Hand-over after the visit: automated inspection cell for welds

The customer equips and services inspection stations for makers of welded brackets. He wants a closed machine that reads the shape of a part's welds by itself, with a laser sensor, and passes the readings to a PC that he supplies. He expects to take ten a year, nearly every one for a different part, so whatever is special to one part must be easy to exchange. His own fitters will look after the cells on site.

The first part is a 1.2 kg tube bracket. Its flange is 200 x 120 x 4 mm, with two 8.1 mm holes that lie 170 mm apart across and 80 mm apart in depth. Four welds, each 44 mm long, lie about 50 mm above the flange's underside. Later parts have welds within 350 x 250 mm.

- One reading every 0.1 mm along a weld; the machine returns to a place on the part within 0.05 mm.
- The bracket is scanned in 30 seconds, loading not counted.
- Sensor heads of up to 2 kg; the part's seat bears 200 N.
- A standing operator loads by hand, with the seat 750 to 950 mm above the floor. Opening the cell must stop the motion and the laser; stop functions to EN 60204-1.
- A monitor with a VESA 100 back faces the operator.
- Closed up, at most 1,150 mm wide, 1,100 mm deep and 1,850 mm high over everything that sticks out, and at most 400 kg. It is rolled into place on a factory floor and must then stand firm.
- Supply 200 V single phase from a 15 A socket; 600 W at most.

It is a middle-priced machine: he compares offers, but he won't accept readings that drift. We are a small special-machine shop. There is no money for moulds or dies at this number, and two fitters build each cell.

**Design reasoning**

**What the welds ask of the motion**

The readings are taken while the sensor moves, so one axis must run smoothly along the weld and the other must place the sensor on it. A line profiler suits this: its 32 mm line lies across the weld and the axis's encoder triggers a profile every 0.1 mm. With 5 mm of run at each end, a weld is a 54 mm scan. Even at 10 mm/s, four take 4 x 5.4 = 21.6 s. Speed is therefore no difficulty; steadiness and repeatability are.

I size the drives for 5 m/s2 with a 2 kg head, and the structure for the drives' peak thrust.

**Move the sensor, not the part**

A table that moves the part under a fixed sensor would carry the whole fixture. A 300 x 430 mm fixture plate that travels 350 x 250 mm sweeps 650 x 680 mm, and its upper axis moves some 20 kg of plates, where one that moves the head has under 4 kg. It also puts the operator's loading place on a moving table.

A bridge carried at both ends would be stiffer than a cantilever, but its front rail would cross the door opening, between the operator's hands and the seat. So X lies on a portal at the back, and Y reaches forward from its slider. The front stays open.

The price is overhang. The arm and Y axis weigh about 6.5 kg with their centre some 0.22 m ahead of the X rail. The Y carriage and a full head add 3.5 kg at up to 0.42 m. That makes 14 + 14 = 28 N m of roll. Two wide-rail carriages, rated 199 N m each, take it.

Y is screwed along its length to an aluminium tube, 80 x 40 x 5 mm, standing on its narrow side. With 34 N at 371 mm from the saddle, the tube bends about 0.01 mm. Hanging 237 mm to its side, a full head also twists it down about 0.03 mm.

**Two axes from one set of pieces**

A belt is cheaper than a screw. But X moves some 12 kg. On a pulley of 16 mm radius the motor feels that as 12 x 0.016² = 0.003 kg m2, over 200 times its rotor's own inertia. That is too much for smooth running, so a reducer and its backlash come in. A ball screw of 10 mm lead needs none. Its own inertia and the rotor's bring the 12 kg to about 25, so X needs some 150 N with friction.

| | X | Y |
|---|---|---|
| Stroke | 400 mm | 300 mm |
| Screw | 15 x 10 | 12 x 10 |
| Motor | 200 W, 0.64 N m | 100 W, 0.32 N m |
| Thrust, 2 pi x 0.9 x torque / lead | 360 N, peak 1,080 N | 180 N, peak 540 N |
| Needed at 5 m/s2 | about 150 N | about 70 N |

Both run at 500 mm/s at 3,000 rpm. The motor's rotor sits directly on the screw's shaft. Behind Y's plugs only 33 mm is left to the rear panel, too little for a coupling and its housing. Bearing blocks, end blocks, sliders, motor housings and end caps are the same on both axes, so ten cells need twenty of each.

Limit switches open 2 mm past the stroke, and urethane bumpers meet the slider 5 mm past it. Both axes lie level and need no brake. The absolute encoders need no homing.

**A steel floor for the measurement**

Sensor and part must share one reference. That is the deck, a 12 mm steel plate on a welded base of 60 x 60 x 4 mm tube. The portal, of 50 mm tube, stands on it; its soles and its bed are milled after welding, since welding pulls them out of plane.

The base rolls on four castors rated 150 kg each; on a level floor each bears 350 / 4 = 88 kg. Four M16 feet then lift it off them.

**A fixture that comes apart in layers**

Aluminium plates on risers, pillars and blocks bring the seat to 857 mm. Only the nest on top is special to the bracket: a 12 mm plate with one round and one diamond pin, and two clamp straps that slide back on their studs. At its wing's tip, 200 N gives 200 x 67.5 / (130 x 12² / 6) = 4.3 MPa; 6061-T6 yields at 240. The nest sits on two dowels 228 mm apart. Two round holes would take up almost no error in that distance, and each new nest might need fitting by hand. So one hole is a slot that points at the other and takes up 1 mm either way. The sensor holder moves 15 mm up or down by hand, for parts of other heights.

**Keeping hands and the beam apart**

The guard is 30 x 30 mm slotted aluminium profile with 5 mm polycarbonate round it and a 15 mm roof. The panels lie on its outside: X's end cap comes to 6 mm from the left one, so a sheet set in the slots would hit it.

Two coded door switches and the stop button act on a safety relay in two channels. It blanks the laser and calls for a quick stop at once, and cuts the motor power after 0.1 s: stop category 1. At peak thrust X stops from full speed in 0.5 / (1,080 / 25) = 0.012 s, which leaves most of the planned 0.05 s for switching delays. In 0.05 s a hand at 2 m/s covers 100 mm, and the nearest moving piece is 130 mm behind the door's face. How far a door opens before its switch does must still be added to the 100 mm before release. The doors have no guard lock, so an opened door spoils a scan.

**Making ten without tooling**

Tube and profile are sawn. Flat steel and thin aluminium are laser-cut, and bent where needed. Guard sheets are routed, and most stage and fixture pieces are milled from 6061. The end caps and motor hoods are hollow shells that would want a mould at higher numbers; here they are printed in nylon. Screws, rails, bearings, motors, encoders, profiler, controllers, switchgear, hinges and castors are bought.

**Cables that move and cables that don't**

X's motor stands still, so its cables go up the right post. The Y motor, encoder and laser cables run through a carrier of 77 mm bend radius behind X and are clamped at both ends. From a jib on the arm, the laser cable hangs in a free loop that takes up the Y stroke. Motors and encoders unplug at their hoods. The switchgear stands at the back under a screwed steel cover.

**Building and servicing it**

The base comes first, then the controls, deck, portal and fixture. Each stage is built and wired on the bench, then set on its dowels. The arm is squared to X with a dial gauge before its screws are tightened. Carrier, guard, displays and doors follow, and the panels go on last. For service the side and rear panels come off from outside.

**Against the brief**

- Reading every 0.1 mm: met; the encoder divides 10 mm into 131,072 steps.
- Return within 0.05 mm: to be tested; I expect about 0.02 mm on a clamped part. Reloaded, it can shift (8.1 - 7.95) / 2 = 0.075 mm either way; if the customer counts that, still to be asked, the pins must be thicker.
- Drift: not shown. Per 10 K, Y's screw grows 0.0000115 x 10 x 351 = 0.04 mm up to the bracket's welds; its warming has to be worked out.
- Scan in 30 s: met, about 24 s at 10 mm/s with the moves between welds.
- Bracket's welds: met, with 25 mm of travel to spare at the front.
- Field of 350 x 250 mm: met by the travel of 400 x 300 mm, but not round the present nest. A part that fills the field needs its nest at least 78 mm further back, with the 5 mm of run, and 15 mm further left. Welds from side to side need the head turned a quarter; the holder lacks a seat for that.
- 2 kg head, 200 N on the seat: met.
- Seat height: met, 857 mm of 750 to 950.
- Stop functions: designed to EN 60204-1; stopping time to be tested.
- VESA 100: met.
- Readings to his PC: the cables are drawn; the transfer is to be tested.
- Size: met, within 1,150 x 1,100 x 1,850 mm. Width is 1,038 mm with the castors swung out, depth 975 mm from door handles to switchgear cover, height 1,668 mm.
- Mass: met by estimate, about 350 kg.
- Rolled into place: met on a level floor, missed over a sill. There, two castors across from each other may bear 175 kg each, more than their rating, so before release the cell needs castors rated at least 400 / 2 = 200 kg each, half of what it may weigh, that still swing clear of the feet, and feet to suit their height. Such castors are mostly taller than the present 98 mm, and a higher base lifts the controllers' floor with its ducts and cables, so castor, feet and base have to be worked out together. The model still has the castors rated 150 kg and the feet that go with them.
- Standing firm: met, on four levelling feet. 350 kg on feet 850 mm apart hold 1,460 N m; X's peak thrust tips with 1,130.
- Exchange for another part: met; eight screws and the part sensor's fibre free the nest, and the slot for its second dowel spares a new one the fitting by hand.
- 200 V from a 15 A socket: met; the fuses add up to 11 A.
- 600 W: met by estimate, to be confirmed by test. Controls take 280 W. Both motors at full power would give 300 W, without their losses, but at 5 m/s2 they give at most 200 x 150 / 360 + 100 x 70 / 180 = 122 W, which leaves 198 W for losses.
- Ten a year without moulds or dies: met. Price: not costed.

Another weak spot still open is three long joints with two round dowels each: X on its bed, the portal's feet, and the fixture's plates through the risers. Round pairs take up almost no error in their distance, so these may need fitting by hand. The arm, the fixture's base, the nest and the short pairs have a slot or a diamond pin instead. X's base, one portal foot and the fixture's middle plate need a slot too before release.

design.py (build123d, millimetres) builds the pieces and their assembly, and ends with product, the parts list, where each made piece names the folder of its shop programs. Its other words: bodies: what moves as one, the first standing still; joins: how the copies of a body hold; joints: a tree, each at 0 in the pose drawn; stops: copies that meet at the end of a range; loops: pins that close a linkage; couples: gears, screws, belts and cables; cables: drawn only; order: each copy with the way it comes from, and how far; show: about six seconds of the product at work; beside: lies by the product; carries: the load of its use; yearly: how many are made in a year; spec: the ratings, loads, sizes and flows of such a product; drives: what moves each axis; tools: tool points with their payload. Part 1 of 5:

FILE: design.py
"""Weld-shape inspection cell: a laser sensor on an XY robot, in a guarded chamber over a welded base."""
import math
from collections import defaultdict
from types import SimpleNamespace

from build123d import *


# ---------------------------------------------------------------- standard parts
PITCH = {3: 0.5, 4: 0.7, 5: 0.8, 6: 1, 8: 1.25, 10: 1.5, 16: 2}
CLEAR = {3: 3.4, 4: 4.5, 5: 5.5, 6: 6.6, 8: 9, 10: 11}
CAP_HEAD = {3: 5.5, 4: 7, 5: 8.5, 6: 10, 8: 13, 10: 16}  # ISO 4762
SINK = {3: 6, 4: 8, 5: 9.5, 6: 11, 8: 14}  # counterbores for these heads
KEY = {3: 2.5, 4: 3, 5: 4, 6: 5, 8: 6, 10: 8}
BUTTON_HEAD = {3: 5.7, 4: 7.6, 5: 9.5, 6: 10.5}  # ISO 7380
FLAT_HEAD = 2.24  # ISO 10642, head over thread
LEAD_IN = 0.5  # on seats and pilots
DOWEL_LEAD_IN = 0.3
DOWEL_SLOT, DOWEL_SLOT_PLAY = 2, 0.03  # a second dowel's slot: the length of its straight flanks, and its width over the dowel
DIAMOND_HEAD, DIAMOND_SHANK, DIAMOND_LAND = (3.97, 8), (4, 8), 1  # the second of each pair of 4 mm dowels is a diamond pin
# Dowels (m6) and bearing journals (k5) are drawn at their nominal size, and the threadlocker on the robot's screws is left out

# ---------------------------------------------------------------- welded base
CELL_W, CELL_D = 1000, 800
TUBE, TUBE_WALL, TUBE_R = 60, 4, 6
BASE_LOW, BASE_TOP = 110, 620
LEG_X, LEG_Y = (CELL_W - TUBE) / 2, (CELL_D - TUBE) / 2
LEG_L, LONG_L, SHORT_L = BASE_TOP - BASE_LOW, CELL_W - 2 * TUBE, CELL_D - 2 * TUBE
CROSS_X = 220  # two cross members under the deck
PAD, PAD_T = 70, 12  # tapped pads for the deck
PAD_X, PAD_Y = CROSS_X + (TUBE + PAD) / 2, (SHORT_L - PAD) / 2
FLOOR_W, FLOOR_D, FLOOR_T, FLOOR_NOTCH = 970, 770, 4, 50
FLOOR_Z = BASE_LOW + TUBE + FLOOR_T
FLOOR_SLOTS = [(325, -125, 90), (372, -125, 90), (260, -345, 0)]  # slots in the floor sheet: x, y, angle
FLOOR_SLOT = (90, 6)
SKID_W, SKID_L, SKID_T = 100, 230, 12  # the plates under the corners
CASTOR_AT, FOOT_AT = (45, 180), (75, 75)  # in from the corner
CASTOR_H, CASTOR_D, CASTOR_W, CASTOR_TRAIL = BASE_LOW - SKID_T, 72, 28, 28
CASTOR_PLATE, CASTOR_HOLES, CASTOR_T = (67, 77), (51.5, 61.5), 3
FOOT_D, FOOT_H, FOOT_STUD = 60, 30, 100
DECK_T = 12
DECK_Z = BASE_TOP + DECK_T
BUSH_D, BUSH_WALL, BUSH_BARB = 42, 2, 0.4  # the video cable's plug passes the bore
DECK_WAYS = [(168, 265), (-350, 318), (-418, -318), (418, -318)]  # cable holes

# ---------------------------------------------------------------- guard, of 30 x 30 profile with slot 8
BAR, BAR_R, BAR_CORE = 30, 2, 6.8
SLOT_W, SLOT_LIP, SLOT_ROOM, SLOT_SIDE, SLOT_DEEP = 8.2, 2.1, 16.5, 5, 9
GUARD_TOP, MID_Z, SHELF_RAIL_Z, RECESS = 1650, 1145, 1278, 130
POST_X, POST_Y, TOP_Z = (CELL_W - BAR) / 2, (CELL_D - BAR) / 2, GUARD_TOP - BAR / 2
RECESS_Y = -CELL_D / 2 + RECESS + BAR / 2
BAR_CAP_T = 3
POST_L, CROSS_L, MID_L = GUARD_TOP - BAR - DECK_Z, CELL_W - 2 * BAR, CELL_D - 2 * BAR
TOP_SIDE_L, RECESS_POST_L, RECESS_RAIL_L = CELL_D - 2 * BAR_CAP_T, TOP_Z - SHELF_RAIL_Z, RECESS - BAR
END_TAP = 22  # M8 in the core hole
GUSSET, GUSSET_W, GUSSET_T, GUSSET_HOLE = 35, 28, 4, 21
PANEL_T, PANEL_HOLE, ROOF_T = 5, 7, 15
PANEL_H = GUARD_TOP - BASE_TOP
PANEL_ROWS = (DECK_Z + 70, MID_Z - 70, TOP_Z - 70)
SIDE_PANEL_HOLES = [*((y, z) for y in (-POST_Y, POST_Y) for z in (*PANEL_ROWS, TOP_Z)), (0, MID_Z), (0, TOP_Z)]
REAR_PANEL_HOLES = [*((x, z) for x in (-POST_X, POST_X) for z in PANEL_ROWS), (0, TOP_Z)]
CLIP, CLIP_W, CLIP_T, CLIP_HOLE, CLIP_AT = 20, 16, 3, 13, (-140, 140)  # two angles on the deck hold each panel's lower edge
CLIP_HOLES = [(along, DECK_Z + CLIP_HOLE) for along in CLIP_AT]
ROOF_HOLES = [(i * POST_X, j * (POST_Y - 10)) for i in (-1, 1) for j in (-1, 0, 1)]
SHELF_Z = SHELF_RAIL_Z + BAR / 2 + PANEL_T
SHELF_HOLES = [(x, y) for x in (-460, 0, 460) for y in (-POST_Y, RECESS_Y)]
BACK_Y = RECESS_Y - BAR / 2 - PANEL_T  # the face of the recess's back panel
BACK_HOLES = [(x, z) for x in (-POST_X, POST_X) for z in (SHELF_Z + 20, TOP_Z - 35)]
BACK_WAYS = [(-385, 1400), (235, 1335)]  # cable holes

# ---------------------------------------------------------------- doors
DOOR_W, DOOR_LOW, DOOR_HIGH, DOOR_GAP, DOOR_OPEN = 463, DECK_Z + 4, SHELF_RAIL_Z - BAR / 2 - 4, 2, 142
STILE_L = DOOR_HIGH - DOOR_LOW - 2 * BAR
# Length; where M8 screws pass through it; whether both ends are tapped
PROFILES = {"Front post": (POST_L, [SHELF_RAIL_Z - DECK_Z], False), "Rear post": (POST_L, [], False), "Top side rail": (TOP_SIDE_L, [], False),
            "Top cross rail": (CROSS_L, [], False), "Shelf rail": (CROSS_L, [], True), "Middle rail": (MID_L, [], False),
            "Recess post": (RECESS_POST_L, [BAR / 2], False), "Recess rail": (RECESS_RAIL_L, [], False),
            "Door rail": (DOOR_W, [BAR / 2, DOOR_W - BAR / 2], False), "Door stile": (STILE_L, [], True)}
HINGE_H, HINGE_W, HINGE_T, HINGE_PITCH, HINGE_PIN, HINGE_Z = 50, 28, 6, 28, 6, (755, 1127)
HINGE_X, HINGE_Y, HINGE_HOLE = CELL_W / 2 - BAR - DOOR_GAP / 2, -CELL_D / 2 - HINGE_T, (BAR + DOOR_GAP) / 2
HINGE_NOTCH, DOOR_PANEL_BACK = (32, 62), 6  # the panel keeps clear of the hinges
HANDLE_Z, HANDLE_PITCH, HANDLE_OUT, HANDLE_W, HANDLE_T, HANDLE_FOOT = 940, 96, 46, 20, 15, 7
DOOR_PANEL_HOLES = [(BAR / 2, DOOR_LOW + BAR / 2), (BAR / 2, DOOR_HIGH - BAR / 2), (BAR / 2, HANDLE_Z),
                    (DOOR_W - BAR / 2 - 25, DOOR_LOW + BAR / 2), (DOOR_W - BAR / 2 - 25, DOOR_HIGH - BAR / 2)]
CATCH_X, CATCH, CATCH_PITCH, STRIKE_T = 160, (54, 16, 26), 42, 3
DOOR_RESTS = [(x, -POST_Y) for x in (-245, 245)]  # screw heads under the shut doors
SWITCH_X, SWITCH, SWITCH_PITCH = 240, (60, 13, 24), 44
SWITCH_OFFSET = (BAR - SWITCH[2]) / 2  # switch and magnet end flush with their rails, 4 apart

# ---------------------------------------------------------------- touch panel box and monitor
BOX_X, BOX_W, BOX_H, BOX_D, BOX_T, BOX_LIP, BOX_GAP = -320, 260, 250, 95, 1.5, 18, 0.3
BOX_FRONT_T, BOX_FRONT_Y = 2, BACK_Y - BOX_D
BOX_SCREW_IN, BOX_TAB, BOX_RELIEF = 11, 20, 1.5
BOX_SIDE_SCREWS = [(i * (BOX_W / 2 - BOX_SCREW_IN), j * (BOX_H / 2 - 15)) for i in (-1, 1) for j in (-1, 0, 1)]
BOX_SCREWS = [*BOX_SIDE_SCREWS, *((0, j * (BOX_H / 2 - BOX_SCREW_IN)) for j in (-1, 1))]
BOX_FEET = [(x, BOX_D / 2) for x in (-45, 45)]  # across, and out from the back
CLINCH_HOLE = 4.2
TOUCH, TOUCH_CUT, TOUCH_SCREEN, TOUCH_UP = (176, 144, 6), (150, 118), (116, 90), 26
TOUCH_SCREWS = [(i * 81, TOUCH_UP + j * 65) for i in (-1, 1) for j in (-1, 1)]
BUTTON_ROW, STOP_X, BUTTON_X = -90, -90, (-38, 2, 42, 82)
STOP_HOLE, BUTTON_HOLE = 22.3, 16.2
MONITOR_X, MONITOR_Z, MONITOR_Y, MONITOR, MONITOR_SCREEN = 235, 1459, -352, (374, 308, 52), (338, 270)
MONITOR_VENT, MONITOR_VENT_PITCH, MONITOR_VENTS = (3, 16, 3), 9, 18
VESA, VESA_PLATE_W, VESA_PLATE_T = 100, 130, 5  # VESA 100, M4
VESA_SPACER = RECESS_Y + BAR / 2 - MONITOR_Y - MONITOR[2]
VESA_HOLES = [(i * VESA / 2, MONITOR_Z + j * VESA / 2) for i in (-1, 1) for j in (-1, 1)]
VESA_PLATE_HOLES = [(i * VESA / 2, z) for i in (-1, 1) for z in (SHELF_RAIL_Z, TOP_Z)]
BOX_PLATE_X = -280  # a second plate of the same kind backs the touch panel box
BOX_STAYS = [(BOX_PLATE_X + x, z) for x, z in VESA_HOLES]
STANDOFF_M, STANDOFF_L, STANDOFF_AF, STANDOFF_DEPTH = 4, BAR, 7, 10  # between that plate and the box: thread, length, flats, thread depth

# ---------------------------------------------------------------- portal
PORTAL_Y, PORTAL_X, PORTAL_TOP = 247, (-405, 110), 905
COLUMN, COLUMN_WALL, COLUMN_R = 50, 4, 5
SOLE_W, SOLE_FRONT, SOLE_BACK, SOLE_T = 66, 35, 63, 12
SOLE_SCREWS, SOLE_DOWEL = [(x, y) for x in (-12, 12) for y in (-10, 46)], (0, 10)  # from below
COLUMN_L, BEAM_L = PORTAL_TOP - DECK_Z - SOLE_T, PORTAL_X[1] - PORTAL_X[0] - COLUMN
KNEE_W, KNEE_H, KNEE_T = 26, 110, 6
BED_W, BED_T = 100, 12
STAY_T, STAY_LOW, STAY_STEP = 10, 720, 825
STAY_Y = (0, 63, 98)  # back from the post's middle: front edge, rear edge below and above the step
STAY_SCREWS = [(11, 745), (11, 885)]
TIE_MOUNTS, POST_TIE = [(38, 775), (38, 890)], (9, 690)

# ---------------------------------------------------------------- ball screw stages
# A stage's x runs from the screw's shoulder away from the motor, its z up from the mounting face.
STAGE_W, STAGE_BASE_T, SCREW_Z, BLOCK_TOP = 70, 12, 50, 69
SIDE_COVER_T, TOP_COVER_W, TOP_COVER_T = 3, 44, 2
SLIDER_L, SLIDER_W, SLIDER_FLOOR, SLIDER_TOP, WING = 112, 66, 5, 74, 10  # it is longer than its two carriages
SLIDER_INSIDE = SLIDER_W - 2 * WING
SLIDER_HOLES = [(x, y) for x in (-49, 49) for y in (-28, 28)]  # M5
SLIDER_DOWELS = [(-28, -28), (28, 28)]  # 4 H7
WEB, WEB_TOP, SLIDER_R, END_ROOM, LEAD = 24, 68, 6, 20, 10
OVERTRAVEL, LIMIT_TRIP = 5, 2  # from each end of the stroke to the bumpers, and to where the limit switch opens
RAIL_W, RAIL_H, RAIL_PITCH, RAIL_ROWS, RAIL_SINK = 42, 9.5, 40, 23, 4.5  # wide miniature profile rail 15
CARRIAGE, CARRIAGE_BLOCK, CARRIAGE_GAP, CARRIAGE_HOLES, CARRIAGE_TAP = (54.8, 60, 16), 38, 3.4, (20, 45), 4.2
RAIL_SEAT, RAIL_SEAT_R, CARRIAGE_SEAT, SEAT_PLAY = 1, 5, 1.5, 0.03  # the seats locate the rail in the base, and the slider on its carriages
CARRIAGE_X, CARRIAGE_GRIP = 28, 4.5
RAIL_Z = STAGE_BASE_T - RAIL_SEAT
SLIDER_Z = RAIL_Z + CARRIAGE[2]
CARRIAGE_SCREWS = [(k * CARRIAGE_X + i * CARRIAGE_HOLES[0] / 2, j * CARRIAGE_HOLES[1] / 2) for k in (-1, 1) for i in (-1, 1) for j in (-1, 1)]
NUT_D, NUT_L, NUT_FLANGE, NUT_FLANGE_T, NUT_FLATS = 28, 43, 44, 10, 31
NUT_SEAT = NUT_D + 0.5  # the nut finds the screw's axis before its flange is tightened
NUT_HOLES = [(18 * math.cos(math.radians(a)), 18 * math.sin(math.radians(a))) for a in (30, 150, 210, 330)]
FIXED_BEARING, REAR_BEARING, FAR_BEARING = (10, 26, 8), (6, 19, 6), (8, 22, 7)  # 7000, 626, 608
BLOCK_L, END_BLOCK_L, BLOCK_SPIGOT, SPIGOT_L, SHOULDER_D = 22, 16, 34, 3, 21
PILOT_PLAY = 0.03
BLOCK_SCREW_Y, BLOCK_DOWEL_Y, SIDE_SCREW_Z, TOP_SCREW_Y, BUMPER_Y = 9.5, 18.5, 28, 16, 27.5
RING_RELIEF = 0.7  # the ring bears on the bearings, never on the block
RING, RING_T, RING_HOLES = 36, 5, [(y, z) for y in (-13, 13) for z in (-13, 13)]
COLLAR_D, COLLAR_BORE, COLLAR_L, COLLAR_EDGE, LOCK_NUT = 14, 10.05, 9, 0.2, (18, 7.6)
MOTOR_H, MOTOR_L, MOTOR_R, MOTOR_WALL, STATOR_D, STATOR_BORE, COIL_D, COIL_L = 60, 56, 10, 4, 50, 28, 44, 6
COIL_GAP = 2  # air round the potted end windings
MOTOR_SCREWS = [(y, z) for y in (-28, 28) for z in (-13, 13)]
STACK_AT, ROTOR_AT, ROTOR_L, ROTOR_SEAT, ROTOR_FLAT = 36, 34, 43, 8, 0.8  # behind the shoulder
REAR_T, WAVE_T = 10, 1
REAR_AT = BLOCK_L + MOTOR_L + REAR_T
DISC_D, DISC_HUB, SHAFT_TAIL, READER_HOLES = 30, 10, 101, [(-7, 21), (7, 21)]
READER, READER_FROM, DISC_COVER, DISC_COVER_T, DISC_COVER_LUG = (22, 15, 9), 10, (35, 15.5), 1, 2
HOOD_L, HOOD_WALL, HOOD_SCREW_Y, HOOD_SEAT, HOOD_NOTCH_Y = 38, 3, 29, 4, 21.5
SOCKETS, LEAD_WAY, LEAD_WAY_D, ENCODER_WAY = {"Motor": (0, -16), "Encoder": (0, 16)}, (-8, -19), 5, (0, 22)
SOCKET_THREAD, SOCKET_FLATS, SOCKET_TAIL, SOCKET_NOSE, SOCKET_NUT_T = 16, 19, 10, 13, 2.8  # M12 connectors, IEC 61076-2, with an M16 x 1.5 mounting thread
ROUND_PLUG_THREAD, ELBOW_AT, ELBOW_ARM = 8.5, 22, 30
NOSE_L, NOSE_SEAT, NOSE_SCREWS = 14, 5, [(y, z) for y in (-18, 18) for z in (-13, 9)]
BUMPER = (12, END_ROOM - OVERTRAVEL)
# A limit switch lies in a groove of the base, 1 under the carriages, and senses their steel blocks
LIMIT, LIMIT_NOSE, LIMIT_SCREW, LIMIT_GRIP = (23, 8, 7.4), 4, 13, 4  # its sensing spot: behind its nose, and ahead of its screw
GROOVE_W, GROOVE_Y, GROOVE_Z = 9, 27.5, 6
LIMIT_AT = END_ROOM - LIMIT_TRIP + SLIDER_L / 2 - CARRIAGE_X - CARRIAGE_BLOCK / 2


def stage(stroke, drawn, screw, stack, watts, torque, width, mounts, mount_y, dowels, elbow):
    """The sizes in which the two stages differ; drawn is the slider's way out from the motor end, and elbow the angle of the plugs."""
    span = stroke + SLIDER_L + 2 * END_ROOM
    rail = span - 2 * RAIL_SEAT_R
    holes = int((rail - 16) // RAIL_PITCH) + 1
    return SimpleNamespace(stroke=stroke, drawn=drawn, screw=screw, stack=stack, watts=watts, torque=torque, width=width, dowels=dowels, elbow=elbow, span=span, rail=rail,
                           slider=END_ROOM + SLIDER_L / 2 + drawn, mounts=[(x, j * mount_y) for x in mounts for j in (-1, 1)],
                           rail_holes=[(span / 2 + (k - (holes - 1) / 2) * RAIL_PITCH, j * RAIL_ROWS / 2) for k in range(holes) for j in (-1, 1)],
                           limits=[(LIMIT_AT - LIMIT_SCREW, -GROOVE_Y), (span - LIMIT_AT - LIMIT_SCREW, GROOVE_Y)],
                           blocks=(-BLOCK_L / 2, span + END_BLOCK_L / 2), skirt=STAGE_BASE_T if width > STAGE_W else 0)


# X is screwed down through flanges outside its covers; Y is tapped under its rail
X_STAGE = stage(stroke=400, drawn=357, screw=15, stack=28, watts=200, torque=0.64, width=BED_W, mounts=(10, 170, 330, 490), mount_y=44, dowels=[(50, -44), (450, 44)], elbow=30)
Y_STAGE = stage(stroke=300, drawn=26, screw=12, stack=14, watts=100, torque=0.32, width=STAGE_W, mounts=(46, 166, 286, 406), mount_y=15, dowels=[(106, 0), (346, 0)], elbow=45)
X_SHOULDER, X_FACE = 88, PORTAL_TOP + BED_T  # the motor stands out past the right post
X_SLIDER, SADDLE_Z = X_SHOULDER - X_STAGE.slider, X_FACE + SLIDER_TOP
Y_FACE, Y_SHOULDER, Y_MID = -395, 207, 1046
Y_SLIDER = Y_SHOULDER - Y_STAGE.slider
SADDLE_W, SADDLE_T, SADDLE_SCREWS, SADDLE_DOWELS = 90, 12, (-32, 0, 32), (-16, 16)
ARM_W, ARM_H, ARM_WALL, ARM_SKIM, ARM_L, ARM_ACCESS = 40, 80, 5, 0.5, 520, 12  # a tube behind the Y stage
ARM_X, ARM_REAR, ARM_Z = Y_FACE + ARM_SKIM - ARM_W / 2, PORTAL_Y + SADDLE_W / 2, SADDLE_Z + SADDLE_T - ARM_SKIM + ARM_H / 2
ARM_TOP, ARM_TIES = ARM_Z + ARM_H / 2, [(-410, y) for y in (50, 160)]
# Two bent strips stand on the arm: the carrier's mast, and a jib that holds the laser cable's loop over the Y stage
STRIP_T, STRIP_R, STRIP_X, STRIP_FOOT, STRIP_SCREW_X = 3, 4, -400, -432, -418
JIB_Y, JIB_W, JIB_TOP, JIB_REACH, JIB_TIE, JIB_SCREWS = -22, 36, 1215, -290, -302, (-9, 9)

# ---------------------------------------------------------------- sensor head
MOUNT_W, MOUNT_T = 76, 10
MOUNT_X = Y_FACE + SLIDER_TOP + MOUNT_T
BOOM_L, BOOM_H, BOOM_T, BOOM_SCREWS, BOOM_DOWELS = 114, 60, 12, (-15, 15), (-24, 24)
HOLDER_W, HOLDER_H, HOLDER_T, HOLDER_AT, HOLDER_TIE, TONGUE = 35, 110, 12, 99, 43, (12, 3)
LIFT, CLAMP_PITCH = 15, 44
TONGUE_W, TONGUE_H, LIFT_SLOT = TONGUE[0] - 0.06, TONGUE[1] - 0.5, 2 * LIFT - 0.5
# The head throws a laser line along x on the welds, 80 under it, and a camera behind its slanted window takes their profile
LASER, LASER_LOW, LASER_AHEAD, LASER_SCREWS, LASER_DOWELS = (35, 70, 70), 985, 9, (-47, 0), (-36, -11)
LASER_BEAM, LASER_CHIN, LASER_WINDOW, LASER_SLEEVE = 23, 14, (20, 18, 2), 14

# ---------------------------------------------------------------- cable carrier
LINK, LINK_H, LINK_W, LINK_WALL, LINK_PIN, LINK_LUG, LINK_LUG_AT = 40, 24, 50, 3, 8, 3, 8
LINKS_LOW, LINKS_BEND, LINKS_HIGH, LINK_SWING = 3, 6, 7, (-2, 33)
LINKS_CLOSING = (9, 15)  # these two take up what the others leave
CARRIER_R = LINK / 2 / math.sin(math.pi / 2 / LINKS_BEND)
CARRIER_Y, CARRIER_FIXED, TRAY_Z = 325, -135, 972
CARRIER_MOVING = CARRIER_FIXED + (LINKS_LOW - LINKS_HIGH) * LINK
CARRIER_END_HOLES = [(-28, -8), (-28, 8)]
TRAY_W, TRAY_H, TRAY_T, TRAY_R = 64, 20, 3, 4
TRAY_X = (PORTAL_X[0] - COLUMN / 2 - STAY_T - 8, PORTAL_X[1] + COLUMN / 2 + STAY_T + 8)
TRAY_SCREWS = [(x, y) for x in (PORTAL_X[0] - (COLUMN + STAY_T) / 2, PORTAL_X[1] + (COLUMN + STAY_T) / 2) for y in (-12, 12)]
MAST_TOP, MAST_REACH, MAST_TIE = TRAY_Z + 2 * CARRIER_R, CARRIER_MOVING - LINK_H / 2, CARRIER_MOVING - LINK - 17
MAST_Y, MAST_WING, MAST_SCREWS = (220, ARM_REAR), (MAST_TIE - 14, CARRIER_Y + LINK_W / 2 + 2), (231, 263)  # the wing's left and rear edge

# ---------------------------------------------------------------- fixture
JIG_X, JIG_L = 20, 430
JIG_BASE, JIG_MID, JIG_TOP = (145, -111, 16), (240, -107, 20), (300, -87, 20)  # width, y of the middle, thickness
JIG_BOLTS, JIG_DOWELS = [(x, y) for x in (-55, 55) for y in (-308, 86)], [(-55, -270), (55, 48)]
RISER, RISER_Y, RISER_PITCH, RISER_SINK = (75, 70, 72), (-250, 30), 44, 7
RISER_BOLTS = [(i * RISER_PITCH / 2, y) for i in (-1, 1) for y in RISER_Y]
RISER_DOWELS = [(0, y) for y in RISER_Y]
PILLAR_D, PILLAR_H, PILLAR_EDGE, PILLARS = 25, 40, 0.5, [(x, JIG_TOP[1] + y) for x in (-105, 105) for y in (-100, 100)]
PILLAR_SPIGOT, PILLAR_SEAT, PILLAR_SINK = 14, SPIGOT_L + 1, 8.5  # a spigot at each end stands in a bored seat
JIG_MID_Z = DECK_Z + JIG_BASE[2] + RISER[2]
JIG_TOP_Z = JIG_MID_Z + JIG_MID[2] + PILLAR_H
PART_Y = -115  # the middle of the nest
BLOCK_R = 3  # the edges of the flat bar
STOOL, STOOL_PITCH, STOOLS = (35, 70, 45), 40, [(x, PART_Y + y) for x in (-70, 70) for y in (-90, 90)]
STOOL_DOWELS = STOOLS[::3]  # in two blocks that stand across from each other
STOOL_BOLTS = [(x, y + j * STOOL_PITCH / 2) for x, y in STOOLS for j in (-1, 1)]
PART_SENSOR, PART_SENSOR_X, PART_SENSOR_PITCH = (62, 20, 18), 100, 30
# The nest
NEST, NEST_WINGS, NEST_R = (185, 255, 12), (320, 130), 5
NEST_Z = JIG_TOP_Z + JIG_TOP[2] + STOOL[2] + NEST[2]
PART, PART_BOX, PART_L, PART_HOLE, PART_PINS = (200, 120, 4), (56, 40), 150, 8.1, [(-85, -40), (85, 40)]
PART_PAD, PART_PADS = (32, 44, 8), (-40, 40)
PIN_D, PIN_H, PIN_TAPER, PIN_LAND, PIN_SHANK = 7.95, 9, 4.5, 1.2, (6, 10)  # one is round; the other's two lands take up 0.5 of pitch error
PIN_PRESS = 0.02  # their shanks are p6, in reamed holes
FIBRE_AT, FIBRE_THREAD, FIBRE_TAIL = (40, PART_Y - 45), 10, 6  # the part sensor's fibre looks up at the flange
# A loosened strap rises on its spring, and slides back off the flange along its stud and guide pin
STRAP, STRAP_FOOT, STRAP_ROOM, STRAP_AT, STRAP_BACK, STRAP_PIN = (54, 20, 12), 8, 15, 120, 11, 12
WASHERS = {5: (5.3, 10, 1), 6: (6.4, 12, 1.6)}  # ISO 7089
LIFT_SPRING, KNOB_BORE = (0.7, 9, 20), 12  # wire, outside, free length

# ---------------------------------------------------------------- controls and ducts
DUCT_WALL, DUCT_SLOT, DUCT_PITCH, DUCT_LID = 1.5, 9, 20, 1.2
DUCTS = {"Deck duct": (380, 25, 32), "Deck cross duct": (360, 25, 32), "Floor duct": (510, 45, 40), "Leg duct": (330, 40, 58), "Rear leg duct": (180, 25, 32), "Panel duct": (520, 40, 40)}  # length, width, height
DUCT_SCREW = 0.27  # of the length, each side of the middle
DUCT_SPACER, STUD = 22, {3: 4, 4: 6}
DECK_DUCTS = [("Deck duct", 470, -99, 90), ("Deck cross duct", 310, 105, 0)]  # x, y, angle
FLOOR_DUCTS = [("Floor duct", 450, 25, 90), ("Floor duct", -450, 25, -90)]
FLOOR_DUCT_ROW = 14  # its screws stand off the middle, clear of the rail below
LEG_DUCT_LOW = FLOOR_Z + 15
FLOOR_UNITS = {"Breaker box": (-290, -315, (150, 100, 227)), "Robot controller": (-54, -215, (192, 130, 192)), "Laser controller": (115, -120, (60, 130, 150))}
EAR, EAR_T = 14, 2
BREAKER_GLANDS = [(-25, 120), (30, 30)]  # in at the left side and out at the back: across and up
MAINS_GLAND, MAINS_GLAND_STUB, INLET_D, OUTLET_D = 20, 8, 9, 7  # M20 x 1.5, and the cables that they grip
COIL_AT = (287, 263)
# On the robot controller's face, from its middle and its foot
TERMINAL_PLUGS = {"Control supply": (-76, 145), "PLC signal": (-38, 140), "Stop circuit": (0, 140), "Axis pulse": (38, 135), "Motor power": (76, 125)}
CABLE_PLUGS = {"Y motor": (-38, 80), "Y encoder": (0, 80), "X motor": (38, 75), "X encoder": (76, 65)}
PLUGS = TERMINAL_PLUGS | CABLE_PLUGS
TERMINAL_PLUG_L, CABLE_PLUG_L, PLUG_NOSE, PLUG_BARB = 20, 38, (11, 24, 10), 0.4
# Each plug has a coding rib in a place of its own, so that it enters no other socket
PLUG_RIB, PLUG_CODES = 1.4, dict(zip(PLUGS, ((side, along) for side in (-1, 1) for along in (-10, -8, -6, 6, 8))))
VIDEO_PLUG, MAINS_PLUG, MAINS_PLUG_L = (273, -318, FLOOR_Z + 7.5), (-800, -240, 19), 55
BACKPLATE_W, BACKPLATE_Z, BACKPLATE_T, BACKPLATE_SCREW_X = 640, (120, 610), 4, (-280, 0, 280)
ENTRY, ENTRY_PLUG, ENTRY_X, ENTRY_Z = (250, 26, 3), (214, 14), (-160, 120), 305  # the cables pass the plate in two membrane strips
ENTRY_HOLE, ENTRY_PITCH, ENTRY_HOLES, ENTRY_SCREW = 7, 10, 21, 117
# The switchgear stands on the plate's rear face, under a steel cover that only a key takes off
GEAR_X, GEAR_Y, PANEL_DUCT_Z, GEAR_DUCT_Z = -20, CELL_D / 2 + BACKPLATE_T, (240, 520), 495
COVER_W, COVER_H, COVER_D, COVER_Z, COVER_FLANGE = 550, 360, 118, 360, 20
COVER_SCREWS, COVER_EARTH = [(i * (COVER_W / 2 + 12), y) for i in (-1, 1) for y in (-150, 0, 150)], (-170, -30)
DIN_L, DIN_W, DIN_H, DIN_T, DIN_Z, DIN_SCREWS = 530, 35, 7.5, 1, 390, (-250, 0, 250)  # top-hat rail EN 60715, 35 x 7.5
DIN_UNITS = {"Terminal row": (80, 56, 45), "Noise filter": (50, 90, 60), "Power supply": (50, 110, 100), "Contactor": (45, 76, 85),
             "Safety relay": (45, 100, 110), "PLC": (130, 90, 75)}  # width, height, depth
DIN_ROW = [("Noise filter", -250), ("Terminal row", -170), ("Power supply", -90), ("Contactor", -28), ("Contactor", 30), ("Safety relay", 80), ("PLC", 175)]
DIN_SHOULDER = 31  # the terminals stand this far from the plate
BOARD, BOARD_AT, BOARD_HOLES, BOARD_SPACER = (80, 60, 1.6), (180, 230), [(x, y) for x in (-35, 35) for y in (-25, 25)], 10
BOARD_TERMINAL = (-10, 23)  # the PLC's terminal above the middle, the PC's below
EARTH_STUD, FLOOR_EARTH, DECK_EARTH, MOTOR_EARTH = (-250, 205), (-200, 285), (-160, 280), (18, -22)
GUARD_EARTH, GUARD_EARTH_Z = (-POST_X, 290), DECK_Z + 90  # a wire bonds the rear left post to the deck
LUG_T, LUG_REACH, TOOTHED_T = 0.8, 14, 0.9
TIE_T, TIE_EYE = 3, 9  # a tie mount's foot, and the height of the cable in its tie
FLOOR_TIES, TRAY_TIE = [(-260, 325), (20, 325), (57, 180)], CARRIER_FIXED - 80  # they grip the 200 V cables, and those in the carrier
RAIL_TIE_Y = -351  # on the middle rails, for the cables that go up the front posts

# ================================================================ features
UP, DOWN, RIGHT, LEFT, REAR, FRONT = (0, 0, 1), (0, 0, -1), (1, 0, 0), (-1, 0, 0), (0, 1, 0), (0, -1, 0)
STANDING, HANGING = (Align.CENTER, Align.CENTER, Align.MIN), (Align.CENTER, Align.CENTER, Align.MAX)


def at(point, z=UP, x=None):
    """A place at the point whose z looks the given way."""
    return Plane(point, x_dir=x or (REAR if abs(z[0]) > 0.9 else RIGHT), z_dir=z).location


def grid(w, h):
    return [(i * w / 2, j * h / 2) for i in (-1, 1) for j in (-1, 1)]


def block(x, y, z, mode=Mode.ADD):
    """A box between two values on each axis."""
    with Locations((min(x), min(y), min(z))):
        Box(abs(x[1] - x[0]), abs(y[1] - y[0]), abs(z[1] - z[0]), align=Align.MIN, mode=mode)


def about(size, middle=0):
    return middle - size / 2, middle + size / 2


def holes(points, d, depth, way=UP):
    """Round holes that go in at the points of a face which looks the given way."""
    with Locations(*[at(p, way) for p in points]):
        Cylinder(d / 2, depth, align=HANGING, mode=Mode.SUBTRACT)


def blind_taps(points, d, depth, way=UP):
    """Blind threads, drilled three pitches deeper."""
    holes(points, round(d - PITCH[d] + 0.01, 1), depth + 3 * PITCH[d], way)
    holes(points, d, depth, way)


def dowel_holes(points, d, depth, way=UP, blind=True):
    """Reamed holes with a lead-in; blind ones are drilled a little deeper."""
    holes(points, d - 0.2, depth + blind, way)
    holes(points, d, depth, way)
    for p in points:
        lead_in(p, d, way, DOWEL_LEAD_IN)


def dowel_slot(dowels, d, way):
    """The outline of the second dowel's slot, which points at the first dowel."""
    first, second = map(Vector, dowels)
    with BuildSketch(Plane(second, x_dir=second - first, z_dir=way)) as slot:
        SlotCenterToCenter(DOWEL_SLOT, d + DOWEL_SLOT_PLAY)
    return slot.sketch


def hole_and_slot(dowels, d, depth, way=UP):
    """Seats for two dowels: a reamed hole sets the place, and a slot sets the direction and takes up the error in their distance."""
    dowel_holes(dowels[:1], d, depth, way, False)
    extrude(dowel_slot(dowels, d, way), -depth, mode=Mode.SUBTRACT)
    extrude(dowel_slot(dowels, d + 2 * DOWEL_LEAD_IN, -Vector(way)), DOWEL_LEAD_IN, taper=45, mode=Mode.SUBTRACT)


def counterbores(points, d, depth, way=UP, sunk=None):
    holes(points, CLEAR[d], depth, way)
    holes(points, SINK[d], sunk or d + 0.5, way)


def countersinks(points, d, depth, way=UP):
    holes(points, CLEAR[d], depth, way)
    with Locations(*[at(p, way) for p in points]):
        Cone(d / 2, FLAT_HEAD * d / 2, (FLAT_HEAD - 1) * d / 2, align=HANGING, mode=Mode.SUBTRACT)


def lead_in(point, d, way=UP, size=LEAD_IN):
    with Locations(at(point, way)):
        Cone(d / 2, d / 2 + size, size, align=HANGING, mode=Mode.SUBTRACT)


def pilot(point, d, way):
    """A spigot that centres in a bore of diameter d."""
    r = (d - PILOT_PLAY) / 2
    with Locations(at(point, way)):
        add(turned([(0, 0), (r, 0), (r, SPIGOT_L - LEAD_IN), (r - LEAD_IN, SPIGOT_L), (0, SPIGOT_L)]))


def on(points, z, dx=0, dy=0):
    return [(x + dx, y + dy, z) for x, y in points]


def turned(profile):
    """A solid of revolution about z from (radius, z) corners."""
    with BuildPart() as body:
        with BuildSketch(Plane.XZ):
            with BuildLine():
                Polyline(*profile, close=True)
            make_face()
        revolve(axis=Axis.Z)
    return body.part


def ring(bore, outside, width):
    with BuildPart() as body:
        Cylinder(outside / 2, width, align=STANDING)
        Hole(bore / 2)
    return body.part


def bush(outside, bore, length, edge):
    with BuildPart() as body:
        Cylinder(outside / 2, length, align=STANDING)
        chamfer(body.edges().filter_by(GeomType.CIRCLE), edge)
        Hole(bore / 2)
    return body.part


def flat(w, h, t, drilled=(), centre=(0, 0), r=0):
    """A plate on z = 0 with through holes, given as (points, diameter)."""
    with BuildPart() as plate:
        with BuildSketch():
            with Locations(centre):
                RectangleRounded(w, h, r) if r else Rectangle(w, h)
            for points, d in drilled:
                with Locations(*points):
                    Circle(d / 2, mode=Mode.SUBTRACT)
        extrude(amount=t)
    return plate.part


# ================================================================ standard parts
def shank(d, length):
    tip = min(0.12 * d, 0.6)
    return [(0, -length), (d / 2 - tip, -length), (d / 2, tip - length)]


def socket_screw(profile, key, top, depth):
    with BuildPart() as screw:
        add(turned(profile))
        with BuildSketch(Plane.XY.offset(top)):
            RegularPolygon(key / 2, 6, major_radius=False)
        extrude(amount=-depth, mode=Mode.SUBTRACT)
    return screw.part


def make_cap_screw(d, length):
    r = CAP_HEAD[d] / 2
    return socket_screw([*shank(d, length), (d / 2, 0), (r, 0), (r, 0.9 * d), (r - 0.1 * d, d), (0, d)], KEY[d], d, 0.55 * d)


def make_button_screw(d, length):
    r, h = BUTTON_HEAD[d] / 2, 0.55 * d
    return socket_screw([*shank(d, length), (d / 2, 0), (r, 0), (r, 0.15 * h), (0.9 * r, 0.4 * h), (0.45 * r, h), (0, h)], 0.6 * d, h, 0.6 * h)


def make_flat_screw(d, length):
    return socket_screw([*shank(d, length), (d / 2, (1 - FLAT_HEAD) * d / 2), (FLAT_HEAD * d / 2, 0), (0, 0)], 0.6 * d, 0, 0.4 * d)


def hexagon(d, flats, height):
    with BuildPart() as nut:
        with BuildSketch():
            RegularPolygon(flats / 2, 6, major_radius=False)
            Circle(d / 2, mode=Mode.SUBTRACT)
        extrude(amount=height)
    return nut.part


def make_nut(d):
    return hexagon(d, *{4: (7, 3.2), 5: (8, 4.7), 6: (10, 5.2), 16: (24, 14.8)}[d])  # ISO 4032


def make_nylon_nut(d):
    collar, height = {4: (6.6, 5), 6: (9.4, 7)}[d]  # ISO 10511
    with BuildPart() as nut:
        add([make_nut(d), ring(d, collar, height)])
    return nut.part


def make_hex_screw(d, length):
    with BuildPart() as screw:  # ISO 4017, threaded up to its head
        add([turned([*shank(d, length), (d / 2, 4), (0, 4)]), hexagon(d, 10, 4)])
    return screw.part


def make_washer(d):
    return ring(*WASHERS[d])


def make_dowel(d, length):
    c = d / 10
    return turned([(0, 0), (d / 2 - c, 0), (d / 2, c), (d / 2, length - c), (d / 2 - c, length), (0, length)])


def diamond(blank, d, height, land, shank_d):
    """A locating pin whose head, above z = 0, is relieved along x, toward the round pin."""
    half = [(land / 2, -d / 2), (shank_d / 2 - 0.5, 0), (land / 2, d / 2)]
    with BuildPart() as pin:
        add(blank)
        with BuildSketch():
            Circle(d)
            Polygon(*half, *((-x, -y) for x, y in half), align=None, mode=Mode.SUBTRACT)
        extrude(amount=height, mode=Mode.SUBTRACT)
    return pin.part


def make_diamond_dowel():
    (d, height), (shank_d, length) = DIAMOND_HEAD, DIAMOND_SHANK
    tight = shank_d + PIN_PRESS  # p6, so that it can't turn in its reamed hole
    blank = turned([*shank(tight, length), (tight / 2, 0), (d / 2, 0), (d / 2, height - LEAD_IN), (d / 2 - LEAD_IN, height), (0, height)])
    return diamond(blank, d, height, DIAMOND_LAND, shank_d)


def make_slot_nut(d):
    """Sprung hammer nut for slot 8; its shoulders lie on z = 0 and the slot runs along x."""
    long, wide, thick, bevel, neck = 16, 7.8, 4.2, 1.8, 1.6
    with BuildPart() as nut:
        with BuildSketch(Plane.YZ):
            Polygon((-long / 2, 0), (-long / 2, bevel - thick), (bevel - long / 2, -thick), (long / 2 - bevel, -thick), (long / 2, bevel - thick), (long / 2, 0), align=None)
        extrude(amount=wide / 2, both=True)
        for across, amount, mode in ((long, -thick, Mode.INTERSECT), (wide, neck, Mode.ADD)):
            with BuildSketch() as plan:
                Rectangle(wide, across)
                fillet([v for v in plan.vertices() if v.X * v.Y > 0], 0.45 * wide)  # round, so that it turns one way
            extrude(amount=amount, mode=mode)
        Hole(d / 2)
        with Locations((0, 0, SLOT_LIP - SLOT_DEEP)):
            add(ring(6.4, 7.6, SLOT_DEEP - SLOT_LIP - thick))  # its spring presses on the slot's floor, and keeps it in an upright slot
    return nut.part


def make_clinch_nut():
    return turned([(1.5, -0.9), (CLINCH_HOLE / 2, -0.9), (CLINCH_HOLE / 2, 0), (3.15, 0), (3.15, 1.5), (1.5, 1.5)])


def race(bearing):
    return round(bearing[0] + 0.32 * (bearing[1] - bearing[0]), 1)


def make_inner_ring(bearing):
    return ring(bearing[0], race(bearing), bearing[2])


def make_outer_ring(bearing):
    return ring(race(bearing) + 0.1, bearing[1], bearing[2])


# ================================================================ base
def square_tube(side, wall, r, length):
    with BuildPart() as tube:
        with BuildSketch():
            RectangleRounded(side, side, r)
            RectangleRounded(side - 2 * wall, side - 2 * wall, r - wall, mode=Mode.SUBTRACT)
        extrude(amount=length)
    return tube.part


def duct_screws(name):
    return [(side * round(DUCT_SCREW * DUCTS[name][0]), FLOOR_DUCT_ROW * (name == "Floor duct")) for side in (-1, 1)]


def duct_holes(places):
    points = [(Location((x, y), angle) * Pos(*p)).position for name, x, y, angle in places for p in duct_screws(name)]
    return [(round(p.X, 3), round(p.Y, 3)) for p in points]


def leg(duct):
    with BuildPart() as part:
        add(square_tube(TUBE, TUBE_WALL, TUBE_R, LEG_L))
        holes([(TUBE / 2, 0, LEG_DUCT_LOW - BASE_LOW + DUCTS[duct][0] / 2 + s) for s, _ in duct_screws(duct)], 4, TUBE_WALL + 1, RIGHT)  # M4
    return part.part


def make_front_leg():
    return leg("Leg duct")


def make_rear_leg():
    return leg("Rear leg duct")


def make_front_rail():
    return square_tube(TUBE, TUBE_WALL, TUBE_R, LONG_L)


def make_rear_rail():
    with BuildPart() as rail:
        add(make_front_rail())
        holes([(TUBE / 2, 0, LONG_L / 2 + x) for x in BACKPLATE_SCREW_X], 4, TUBE_WALL + 1, RIGHT)  # M4
    return rail.part


def make_side_rail():
    return square_tube(TUBE, TUBE_WALL, TUBE_R, SHORT_L)


def make_deck_pad():
    return flat(PAD, PAD, PAD_T, [([(0, 0)], 10)])


def make_corner_plate():
    """Its origin is the cell's corner; it is turned over for the two other corners."""
    return flat(SKID_W, SKID_L, SKID_T, [([(CASTOR_AT[0] + x, CASTOR_AT[1] + y) for x, y in grid(*CASTOR_HOLES)], 8), ([FOOT_AT], 16)], (SKID_W / 2, SKID_L / 2), TUBE_R)


def unit_screws(name):
    """A floor unit's two screws, from its middle: one in an ear at each side."""
    return [(side * (FLOOR_UNITS[name][2][0] + EAR) / 2, 0) for side in (-1, 1)]


FLOOR_TAPS = [FLOOR_EARTH, *FLOOR_TIES, *duct_holes(FLOOR_DUCTS), *((x + u, y + v) for name, (x, y, _) in FLOOR_UNITS.items() for u, v in unit_screws(name))]  # M4


def make_floor():
    with BuildPart() as floor:
        with BuildSketch():
            Rectangle(FLOOR_W, FLOOR_D)
            with GridLocations(FLOOR_W, FLOOR_D, 2, 2):
                Rectangle(2 * FLOOR_NOTCH, 2 * FLOOR_NOTCH, mode=Mode.SUBTRACT)
            with Locations(*[Location((x, y), angle) for x, y, angle in FLOOR_SLOTS]):
                SlotOverall(*FLOOR_SLOT, mode=Mode.SUBTRACT)
        extrude(amount=FLOOR_T)
        holes(on(FLOOR_TAPS, FLOOR_T), 4, FLOOR_T)
    return floor.part


def make_castor_plate():
    with BuildPart() as plate:
        with BuildSketch():
            RectangleRounded(*CASTOR_PLATE, 6)
        extrude(amount=-CASTOR_T)
        holes(on(grid(*CASTOR_HOLES), 0), 8.5, CASTOR_T)
        add(turned([(0, -CASTOR_T), (23, -CASTOR_T), (20, -12), (5, -12), (5, -15.2), (8, -15.2), (6, -17), (0, -17)]))  # race and king pin
    return plate.part


def make_castor_fork():
    top, axle, inside = -12, CASTOR_D / 2 - CASTOR_H, CASTOR_W + 4
    with BuildPart() as fork:
        with BuildSketch(Plane.XZ):
            Polygon((-24, top), (-24, top - 12), (-CASTOR_TRAIL - 11, axle + 4), (-CASTOR_TRAIL - 9, axle - 9), (-CASTOR_TRAIL + 8, axle - 10), (24, top - 10), (24, top), align=None)
        extrude(amount=inside / 2 + CASTOR_T, both=True)
        block((-60, 30), about(inside), (-CASTOR_H, top - CASTOR_T), Mode.SUBTRACT)
        holes([(0, 0, top)], 10.1, CASTOR_T)
        with Locations(at((-CASTOR_TRAIL, 0, axle), REAR)):
            Cylinder(4, inside + 2 * CASTOR_T + 12)
    return fork.part


def make_castor_wheel():
    with BuildPart() as wheel:
        Cylinder(CASTOR_D / 2, CASTOR_W)
        fillet(wheel.edges().filter_by(GeomType.CIRCLE), 4)
        Cylinder(10, CASTOR_W + 3.8)
        Hole(4.05)
    return wheel.part


def make_levelling_foot():
    with BuildPart() as foot:
        add(turned([(0, 0), (FOOT_D / 2, 0), (FOOT_D / 2, 5), (14, 17), (8, 20), (8, FOOT_H + FOOT_STUD - 1), (7, FOOT_H + FOOT_STUD), (0, FOOT_H + FOOT_STUD)]))
        with BuildSketch(Plane.XY.offset(FOOT_H)):
            RegularPolygon(12, 6, major_radius=False)
        extrude(amount=-9)
    return foot.part


DECK_BOLTS = grid(2 * PAD_X, 2 * PAD_Y)
DECK_SOLE_HOLES = [(x + u, PORTAL_Y + v) for x in PORTAL_X for u, v in SOLE_SCREWS]
DECK_DOWELS = [*((x + SOLE_DOWEL[0], PORTAL_Y + SOLE_DOWEL[1]) for x in PORTAL_X), *((JIG_X + x, y) for x, y in JIG_DOWELS)]
CATCH_Y = -CELL_D / 2 + BAR + STRIKE_T + CATCH[1] / 2
CLIPS = [*((i * CELL_W / 2, y, (i, 0, 0)) for i in (-1, 1) for y in CLIP_AT), *((x, CELL_D / 2, REAR) for x in CLIP_AT)]  # on the deck's edge, and the way out
CLIP_FEET = [(x - way[0] * CLIP_HOLE, y - way[1] * CLIP_HOLE) for x, y, way in CLIPS]
DECK_TAPS = {8: [(JIG_X + x, y) for x, y in JIG_BOLTS],
             6: [*grid(2 * POST_X, 2 * (POST_Y - BAR / 2 - GUSSET_HOLE)), *((i * (POST_X - BAR / 2 - GUSSET_HOLE), POST_Y) for i in (-1, 1)), *DOOR_RESTS],
             5: CLIP_FEET,
             4: [DECK_EARTH, GUARD_EARTH, *duct_holes(DECK_DUCTS), *((i * CATCH_X + j * CATCH_PITCH / 2, CATCH_Y) for i in (-1, 1) for j in (-1, 1))]}


def make_deck():
    with BuildPart() as deck:
        add(flat(CELL_W, CELL_D, DECK_T, [(DECK_WAYS, BUSH_D), (DECK_SOLE_HOLES, CLEAR[10]), *((points, d) for d, points in DECK_TAPS.items())], r=BAR_R))
        dowel_holes(on(DECK_DOWELS, DECK_T), 8, DECK_T, UP, False)
        countersinks(on(DECK_BOLTS, DECK_T), 10, DECK_T)
    return deck.part


def make_cable_bush(grip):
    """Snap bush for a wall of the given thickness; slits let its barbed end spring in."""
    r, end = BUSH_D / 2, -grip - 3
    with BuildPart() as sleeve:
        add(turned([(r - BUSH_WALL, end), (r - 0.5, end), (r + BUSH_BARB, -grip), (r - 0.05, -grip), (r - 0.05, 0), (r + 2, 0), (r + 1, 2), (r - BUSH_WALL, 2)]))
        with PolarLocations(r - BUSH_WALL / 2, 6):
            Box(3 * BUSH_WALL, 1.5, -end, align=HANGING, mode=Mode.SUBTRACT)
    return sleeve.part


# ================================================================ guard
def slot_outline():
    """One T-slot, in the face at +y."""
    face, floor = BAR / 2, SLOT_ROOM / 2 - (SLOT_DEEP - SLOT_SIDE)
    half = [(SLOT_W / 2, face), (SLOT_W / 2, face - SLOT_LIP), (SLOT_ROOM / 2, face - SLOT_LIP), (SLOT_ROOM / 2, face - SLOT_SIDE), (floor, face - SLOT_DEEP)]
    return [*half, *((-x, y) for x, y in reversed(half))]

def profile(name):
    """A length of guard profile along z; screws pass through it from +x."""
    length, bolts, tapped = PROFILES[name]
    with BuildPart() as bar:
        with BuildSketch():
            RectangleRounded(BAR, BAR, BAR_R)
            Circle(BAR_CORE / 2, mode=Mode.SUBTRACT)
            with PolarLocations(0, 4):
                Polygon(*slot_outline()[::-1], align=None, mode=Mode.SUBTRACT)
        extrude(amount=length)
        if bolts:
            counterbores([(BAR / 2, 0, z) for z in bolts], 8, BAR, RIGHT, SLOT_DEEP)
        if tapped:
            holes([(0, 0, length)], 8, END_TAP)
            holes([(0, 0, 0)], 8, END_TAP, DOWN)
    return bar.part


def make_front_post():
    return profile("Front post")


def make_rear_post():
    return profile("Rear post")


def make_top_side_rail():
    return profile("Top side rail")


def make_top_cross_rail():
    return profile("Top cross rail")


def make_shelf_rail():
    return profile("Shelf rail")


def make_middle_rail():
    return profile("Middle rail")


def make_recess_post():
    return profile("Recess post")


def make_recess_rail():
    return profile("Recess rail")


def make_door_rail():
    return profile("Door rail")


def make_door_stile():
    return profile("Door stile")


def make_profile_cap():
    with BuildPart() as cap:
        with BuildSketch():
            RectangleRounded(BAR, BAR, BAR_R)
        extrude(amount=BAR_CAP_T)
        add(turned([(0, 0), (0, -7), (BAR_CORE / 2 - 0.5, -7), (BAR_CORE / 2 + 0.08, -6), (BAR_CORE / 2 + 0.08, 0)]))
        block(about(1.5), about(BAR_CORE + 1), (-7, 0), Mode.SUBTRACT)  # the split peg springs into the core hole
    return cap.part


def make_gusset():
    """Die-cast corner bracket; its legs lie along +x and +z."""
    with BuildPart() as gusset:
        with BuildSketch(Plane.XZ):
            Polygon((0, 0), (GUSSET, 0), (GUSSET, GUSSET_T), (GUSSET_T, GUSSET), (0, GUSSET), align=None)
        extrude(amount=GUSSET_W / 2, both=True)
        block((GUSSET_T, GUSSET), about(GUSSET_W - 6), (GUSSET_T, GUSSET), Mode.SUBTRACT)
        holes([(GUSSET_HOLE, 0, GUSSET_T)], CLEAR[6], GUSSET_T)
        holes([(GUSSET_T, 0, GUSSET_HOLE)], CLEAR[6], GUSSET_T, RIGHT)
    return gusset.part


def make_panel_clip():
    """An angle whose foot lies along -x, and whose upright leg is tapped."""
    section = bent_strip([(-CLIP, 0), (0, 0), (0, CLIP)], CLIP_T, 1)
    with BuildPart() as clip:
        extrude(Plane.XZ * section, amount=CLIP_W / 2, both=True)
        holes([(-CLIP_HOLE, 0, CLIP_T)], CLEAR[5], CLIP_T)
        holes([(0, 0, CLIP_HOLE)], 5, CLIP_T, RIGHT)
    return clip.part


# Upright panels are drawn lying down: their y is the height over the floor.
def make_side_panel():
    return flat(CELL_D, PANEL_H, PANEL_T, [(SIDE_PANEL_HOLES + CLIP_HOLES, PANEL_HOLE)], (0, BASE_TOP + PANEL_H / 2), 3)


def make_rear_panel():
    return flat(CELL_W, PANEL_H, PANEL_T, [(REAR_PANEL_HOLES + CLIP_HOLES, PANEL_HOLE)], (0, BASE_TOP + PANEL_H / 2), 3)


def make_roof():
    return flat(CELL_W + 2 * PANEL_T, CELL_D + 2 * PANEL_T, ROOF_T, [(ROOF_HOLES, PANEL_HOLE)], r=3)


def make_recess_panel():
    low, high = SHELF_Z, GUARD_TOP - BAR - 1
    return flat(CELL_W - 2, high - low, PANEL_T, [(BACK_HOLES + BOX_STAYS, PANEL_HOLE), (BACK_WAYS, BUSH_D + 4), ([(MONITOR_X + x, z) for x, z in VESA_HOLES], 12)], (0, (low + high) / 2), 3)


def make_shelf():
    front, back = -CELL_D / 2, RECESS_Y + BAR / 2
    return flat(CROSS_L - 2, back - front, PANEL_T, [(SHELF_HOLES, PANEL_HOLE), ([(BOX_X + x, BACK_Y - out) for x, out in BOX_FEET], CLEAR[5])], (0, (front + back) / 2), 3)


def make_door_panel():
    """Its x runs from the hinge edge; it is turned over for the other door."""
    with BuildPart() as panel:
        with BuildSketch() as outline:
            with Locations(((DOOR_W + DOOR_PANEL_BACK) / 2, (DOOR_LOW + DOOR_HIGH) / 2)):
                Rectangle(DOOR_W - DOOR_PANEL_BACK, DOOR_HIGH - DOOR_LOW)
            with Locations(*[(0, z) for z in HINGE_Z]):
                Rectangle(2 * HINGE_NOTCH[0], HINGE_NOTCH[1], mode=Mode.SUBTRACT)
            fillet(outline.vertices(), 4)
        extrude(amount=PANEL_T)
        holes(on([*DOOR_PANEL_HOLES, *((DOOR_W - BAR / 2, HANDLE_Z + j * HANDLE_PITCH / 2) for j in (-1, 1))], PANEL_T), PANEL_HOLE, PANEL_T)
    return panel.part


def hinge_half(side, pin):
    """Half a lift-off hinge about z. The leaf lies on the given side, with its back at y = HINGE_T."""
    low, high = (-HINGE_H / 2, 0) if pin else (0, HINGE_H / 2)
    with BuildPart() as half:
        block((side * (HINGE_T + 0.5), side * HINGE_W), (0, HINGE_T), about(HINGE_H))
        fillet(half.edges().filter_by(Axis.Y).group_by(Axis.X)[-1 if side > 0 else 0], 4)
        block((0, side * HINGE_HOLE), (0, HINGE_T), (low, high))
        with Locations((0, 0, low)):
            Cylinder(HINGE_T - 0.1, HINGE_H / 2, align=STANDING)
        if pin:
            Cylinder(HINGE_PIN / 2 - 0.04, 15, align=STANDING)
        else:
            holes([(0, 0, 0)], HINGE_PIN, 17, DOWN)
        countersinks([(side * HINGE_HOLE, 0, j * HINGE_PITCH / 2) for j in (-1, 1)], 5, HINGE_T, FRONT)
    return half.part


def make_hinge_pin_half(side):
    return hinge_half(side, True)


def make_hinge_door_half(side):
    return hinge_half(-side, False)


def make_handle():
    """Bow handle along x, standing on z = 0."""
    with BuildPart() as handle:
        with BuildSketch(Plane.XZ):
            RectangleRounded(HANDLE_PITCH + HANDLE_W, 2 * HANDLE_OUT, 32)
            RectangleRounded(HANDLE_PITCH - HANDLE_W, 2 * (HANDLE_OUT - HANDLE_T), 18, mode=Mode.SUBTRACT)
        extrude(amount=HANDLE_W / 2, both=True)
        fillet(handle.faces().filter_by(Axis.Y).edges(), 5)
        split(bisect_by=Plane.XY)
        counterbores([(i * HANDLE_PITCH / 2, 0, HANDLE_OUT) for i in (-1, 1)], 6, HANDLE_OUT, UP, HANDLE_OUT - HANDLE_FOOT)
    return handle.part


def screwed_block(size, pitch, d, r=2, offset=0):
    """A small bought housing on z = 0 with two counterbored holes."""
    with BuildPart() as housing:
        add(flat(*size, centre=(0, offset), r=r))
        counterbores([(i * pitch / 2, 0, size[2]) for i in (-1, 1)], d, size[2])
    return housing.part


def make_door_catch():
    return screwed_block(CATCH, CATCH_PITCH, 4)


def make_strike():
    with BuildPart() as strike:
        add(flat(CATCH[0], 16, STRIKE_T, r=2))
        countersinks([(i * CATCH_PITCH / 2, 0, STRIKE_T) for i in (-1, 1)], 4, STRIKE_T)
    return strike.part


def make_door_switch():
    return screwed_block((SWITCH[0], SWITCH[2], SWITCH[1]), SWITCH_PITCH, 4, 3, SWITCH_OFFSET)


def make_door_magnet():
    return screwed_block((SWITCH[0], SWITCH[2], SWITCH[1]), SWITCH_PITCH, 4, 3, -SWITCH_OFFSET)


# ================================================================ touch panel box and monitor
def bent_strip(path, t, r):
    """The section of a sheet that lies to the left of path, and is bent square at each of its corners."""
    def leftward(a, b):
        return Vector(a[1] - b[1], b[0] - a[0]).normalized() * t
    steps = [leftward(a, b) for a, b in zip(path, path[1:])]
    other = [Vector(p) + sum(steps[max(k - 1, 0):k + 1], Vector()) for k, p in enumerate(path)]
    bends = [(p, q) if a.cross(b).Z > 0 else (q, p) for p, q, a, b in zip(path[1:], other[1:], steps, steps[1:])]  # outside and inside corner
    with BuildSketch() as section:
        Polygon(*path, *[(p.X, p.Y) for p in reversed(other)], align=None)
        for corners, radius in zip(zip(*bends), (r + t, r)):
            fillet([v for v in section.vertices() if any((Vector(v) - Vector(p)).length < 1e-6 for p in corners)], radius)
    return section.sketch


BOX_SIDE_H, BOX_END_W, BOX_END_D = BOX_H - 4 * BOX_T - 2 * BOX_GAP, BOX_W - 4 * BOX_T - 2 * BOX_GAP, BOX_D
BOX_WAY, *BOX_BACK_HOLES = [(x - BOX_X, z - SHELF_Z - BOX_H / 2) for x, z in (BACK_WAYS[0], *BOX_STAYS)]


def make_panel_box():
    """Its back lies on z = 0 and its y is up. The sides have lips for the front plate, and the ends a tab."""
    w, h = BOX_W / 2, BOX_H / 2
    sides = bent_strip([(BOX_LIP - w, BOX_D), (-w, BOX_D), (-w, 0), (w, 0), (w, BOX_D), (w - BOX_LIP, BOX_D)], BOX_T, BOX_T)
    ends = bent_strip([(-h, BOX_END_D), (-h, 0), (h, 0), (h, BOX_END_D)], BOX_T, BOX_T)
    tabs = bent_strip([(BOX_LIP - h, BOX_D), (-h, BOX_D), (-h, 0), (h, 0), (h, BOX_D), (h - BOX_LIP, BOX_D)], BOX_T, BOX_T)
    with BuildPart() as box:
        extrude(Plane.XZ * sides, amount=BOX_SIDE_H / 2, both=True)
        extrude(Plane.YZ * ends, amount=BOX_END_W / 2, both=True)
        block(about(BOX_TAB + 2 * BOX_RELIEF), about(BOX_H), (BOX_D - 2 * BOX_T - BOX_RELIEF, BOX_D), Mode.SUBTRACT)
        extrude(Plane.YZ * tabs, amount=BOX_TAB / 2, both=True)
        holes(on(BOX_SCREWS, BOX_D), CLINCH_HOLE, BOX_T)
        holes(on([BOX_WAY], BOX_T), BUSH_D, BOX_T)
        holes(on(BOX_BACK_HOLES, BOX_T), CLEAR[4], BOX_T)
        holes([(x, -h, out) for x, out in BOX_FEET], CLEAR[5], BOX_T, FRONT)
    return box.part
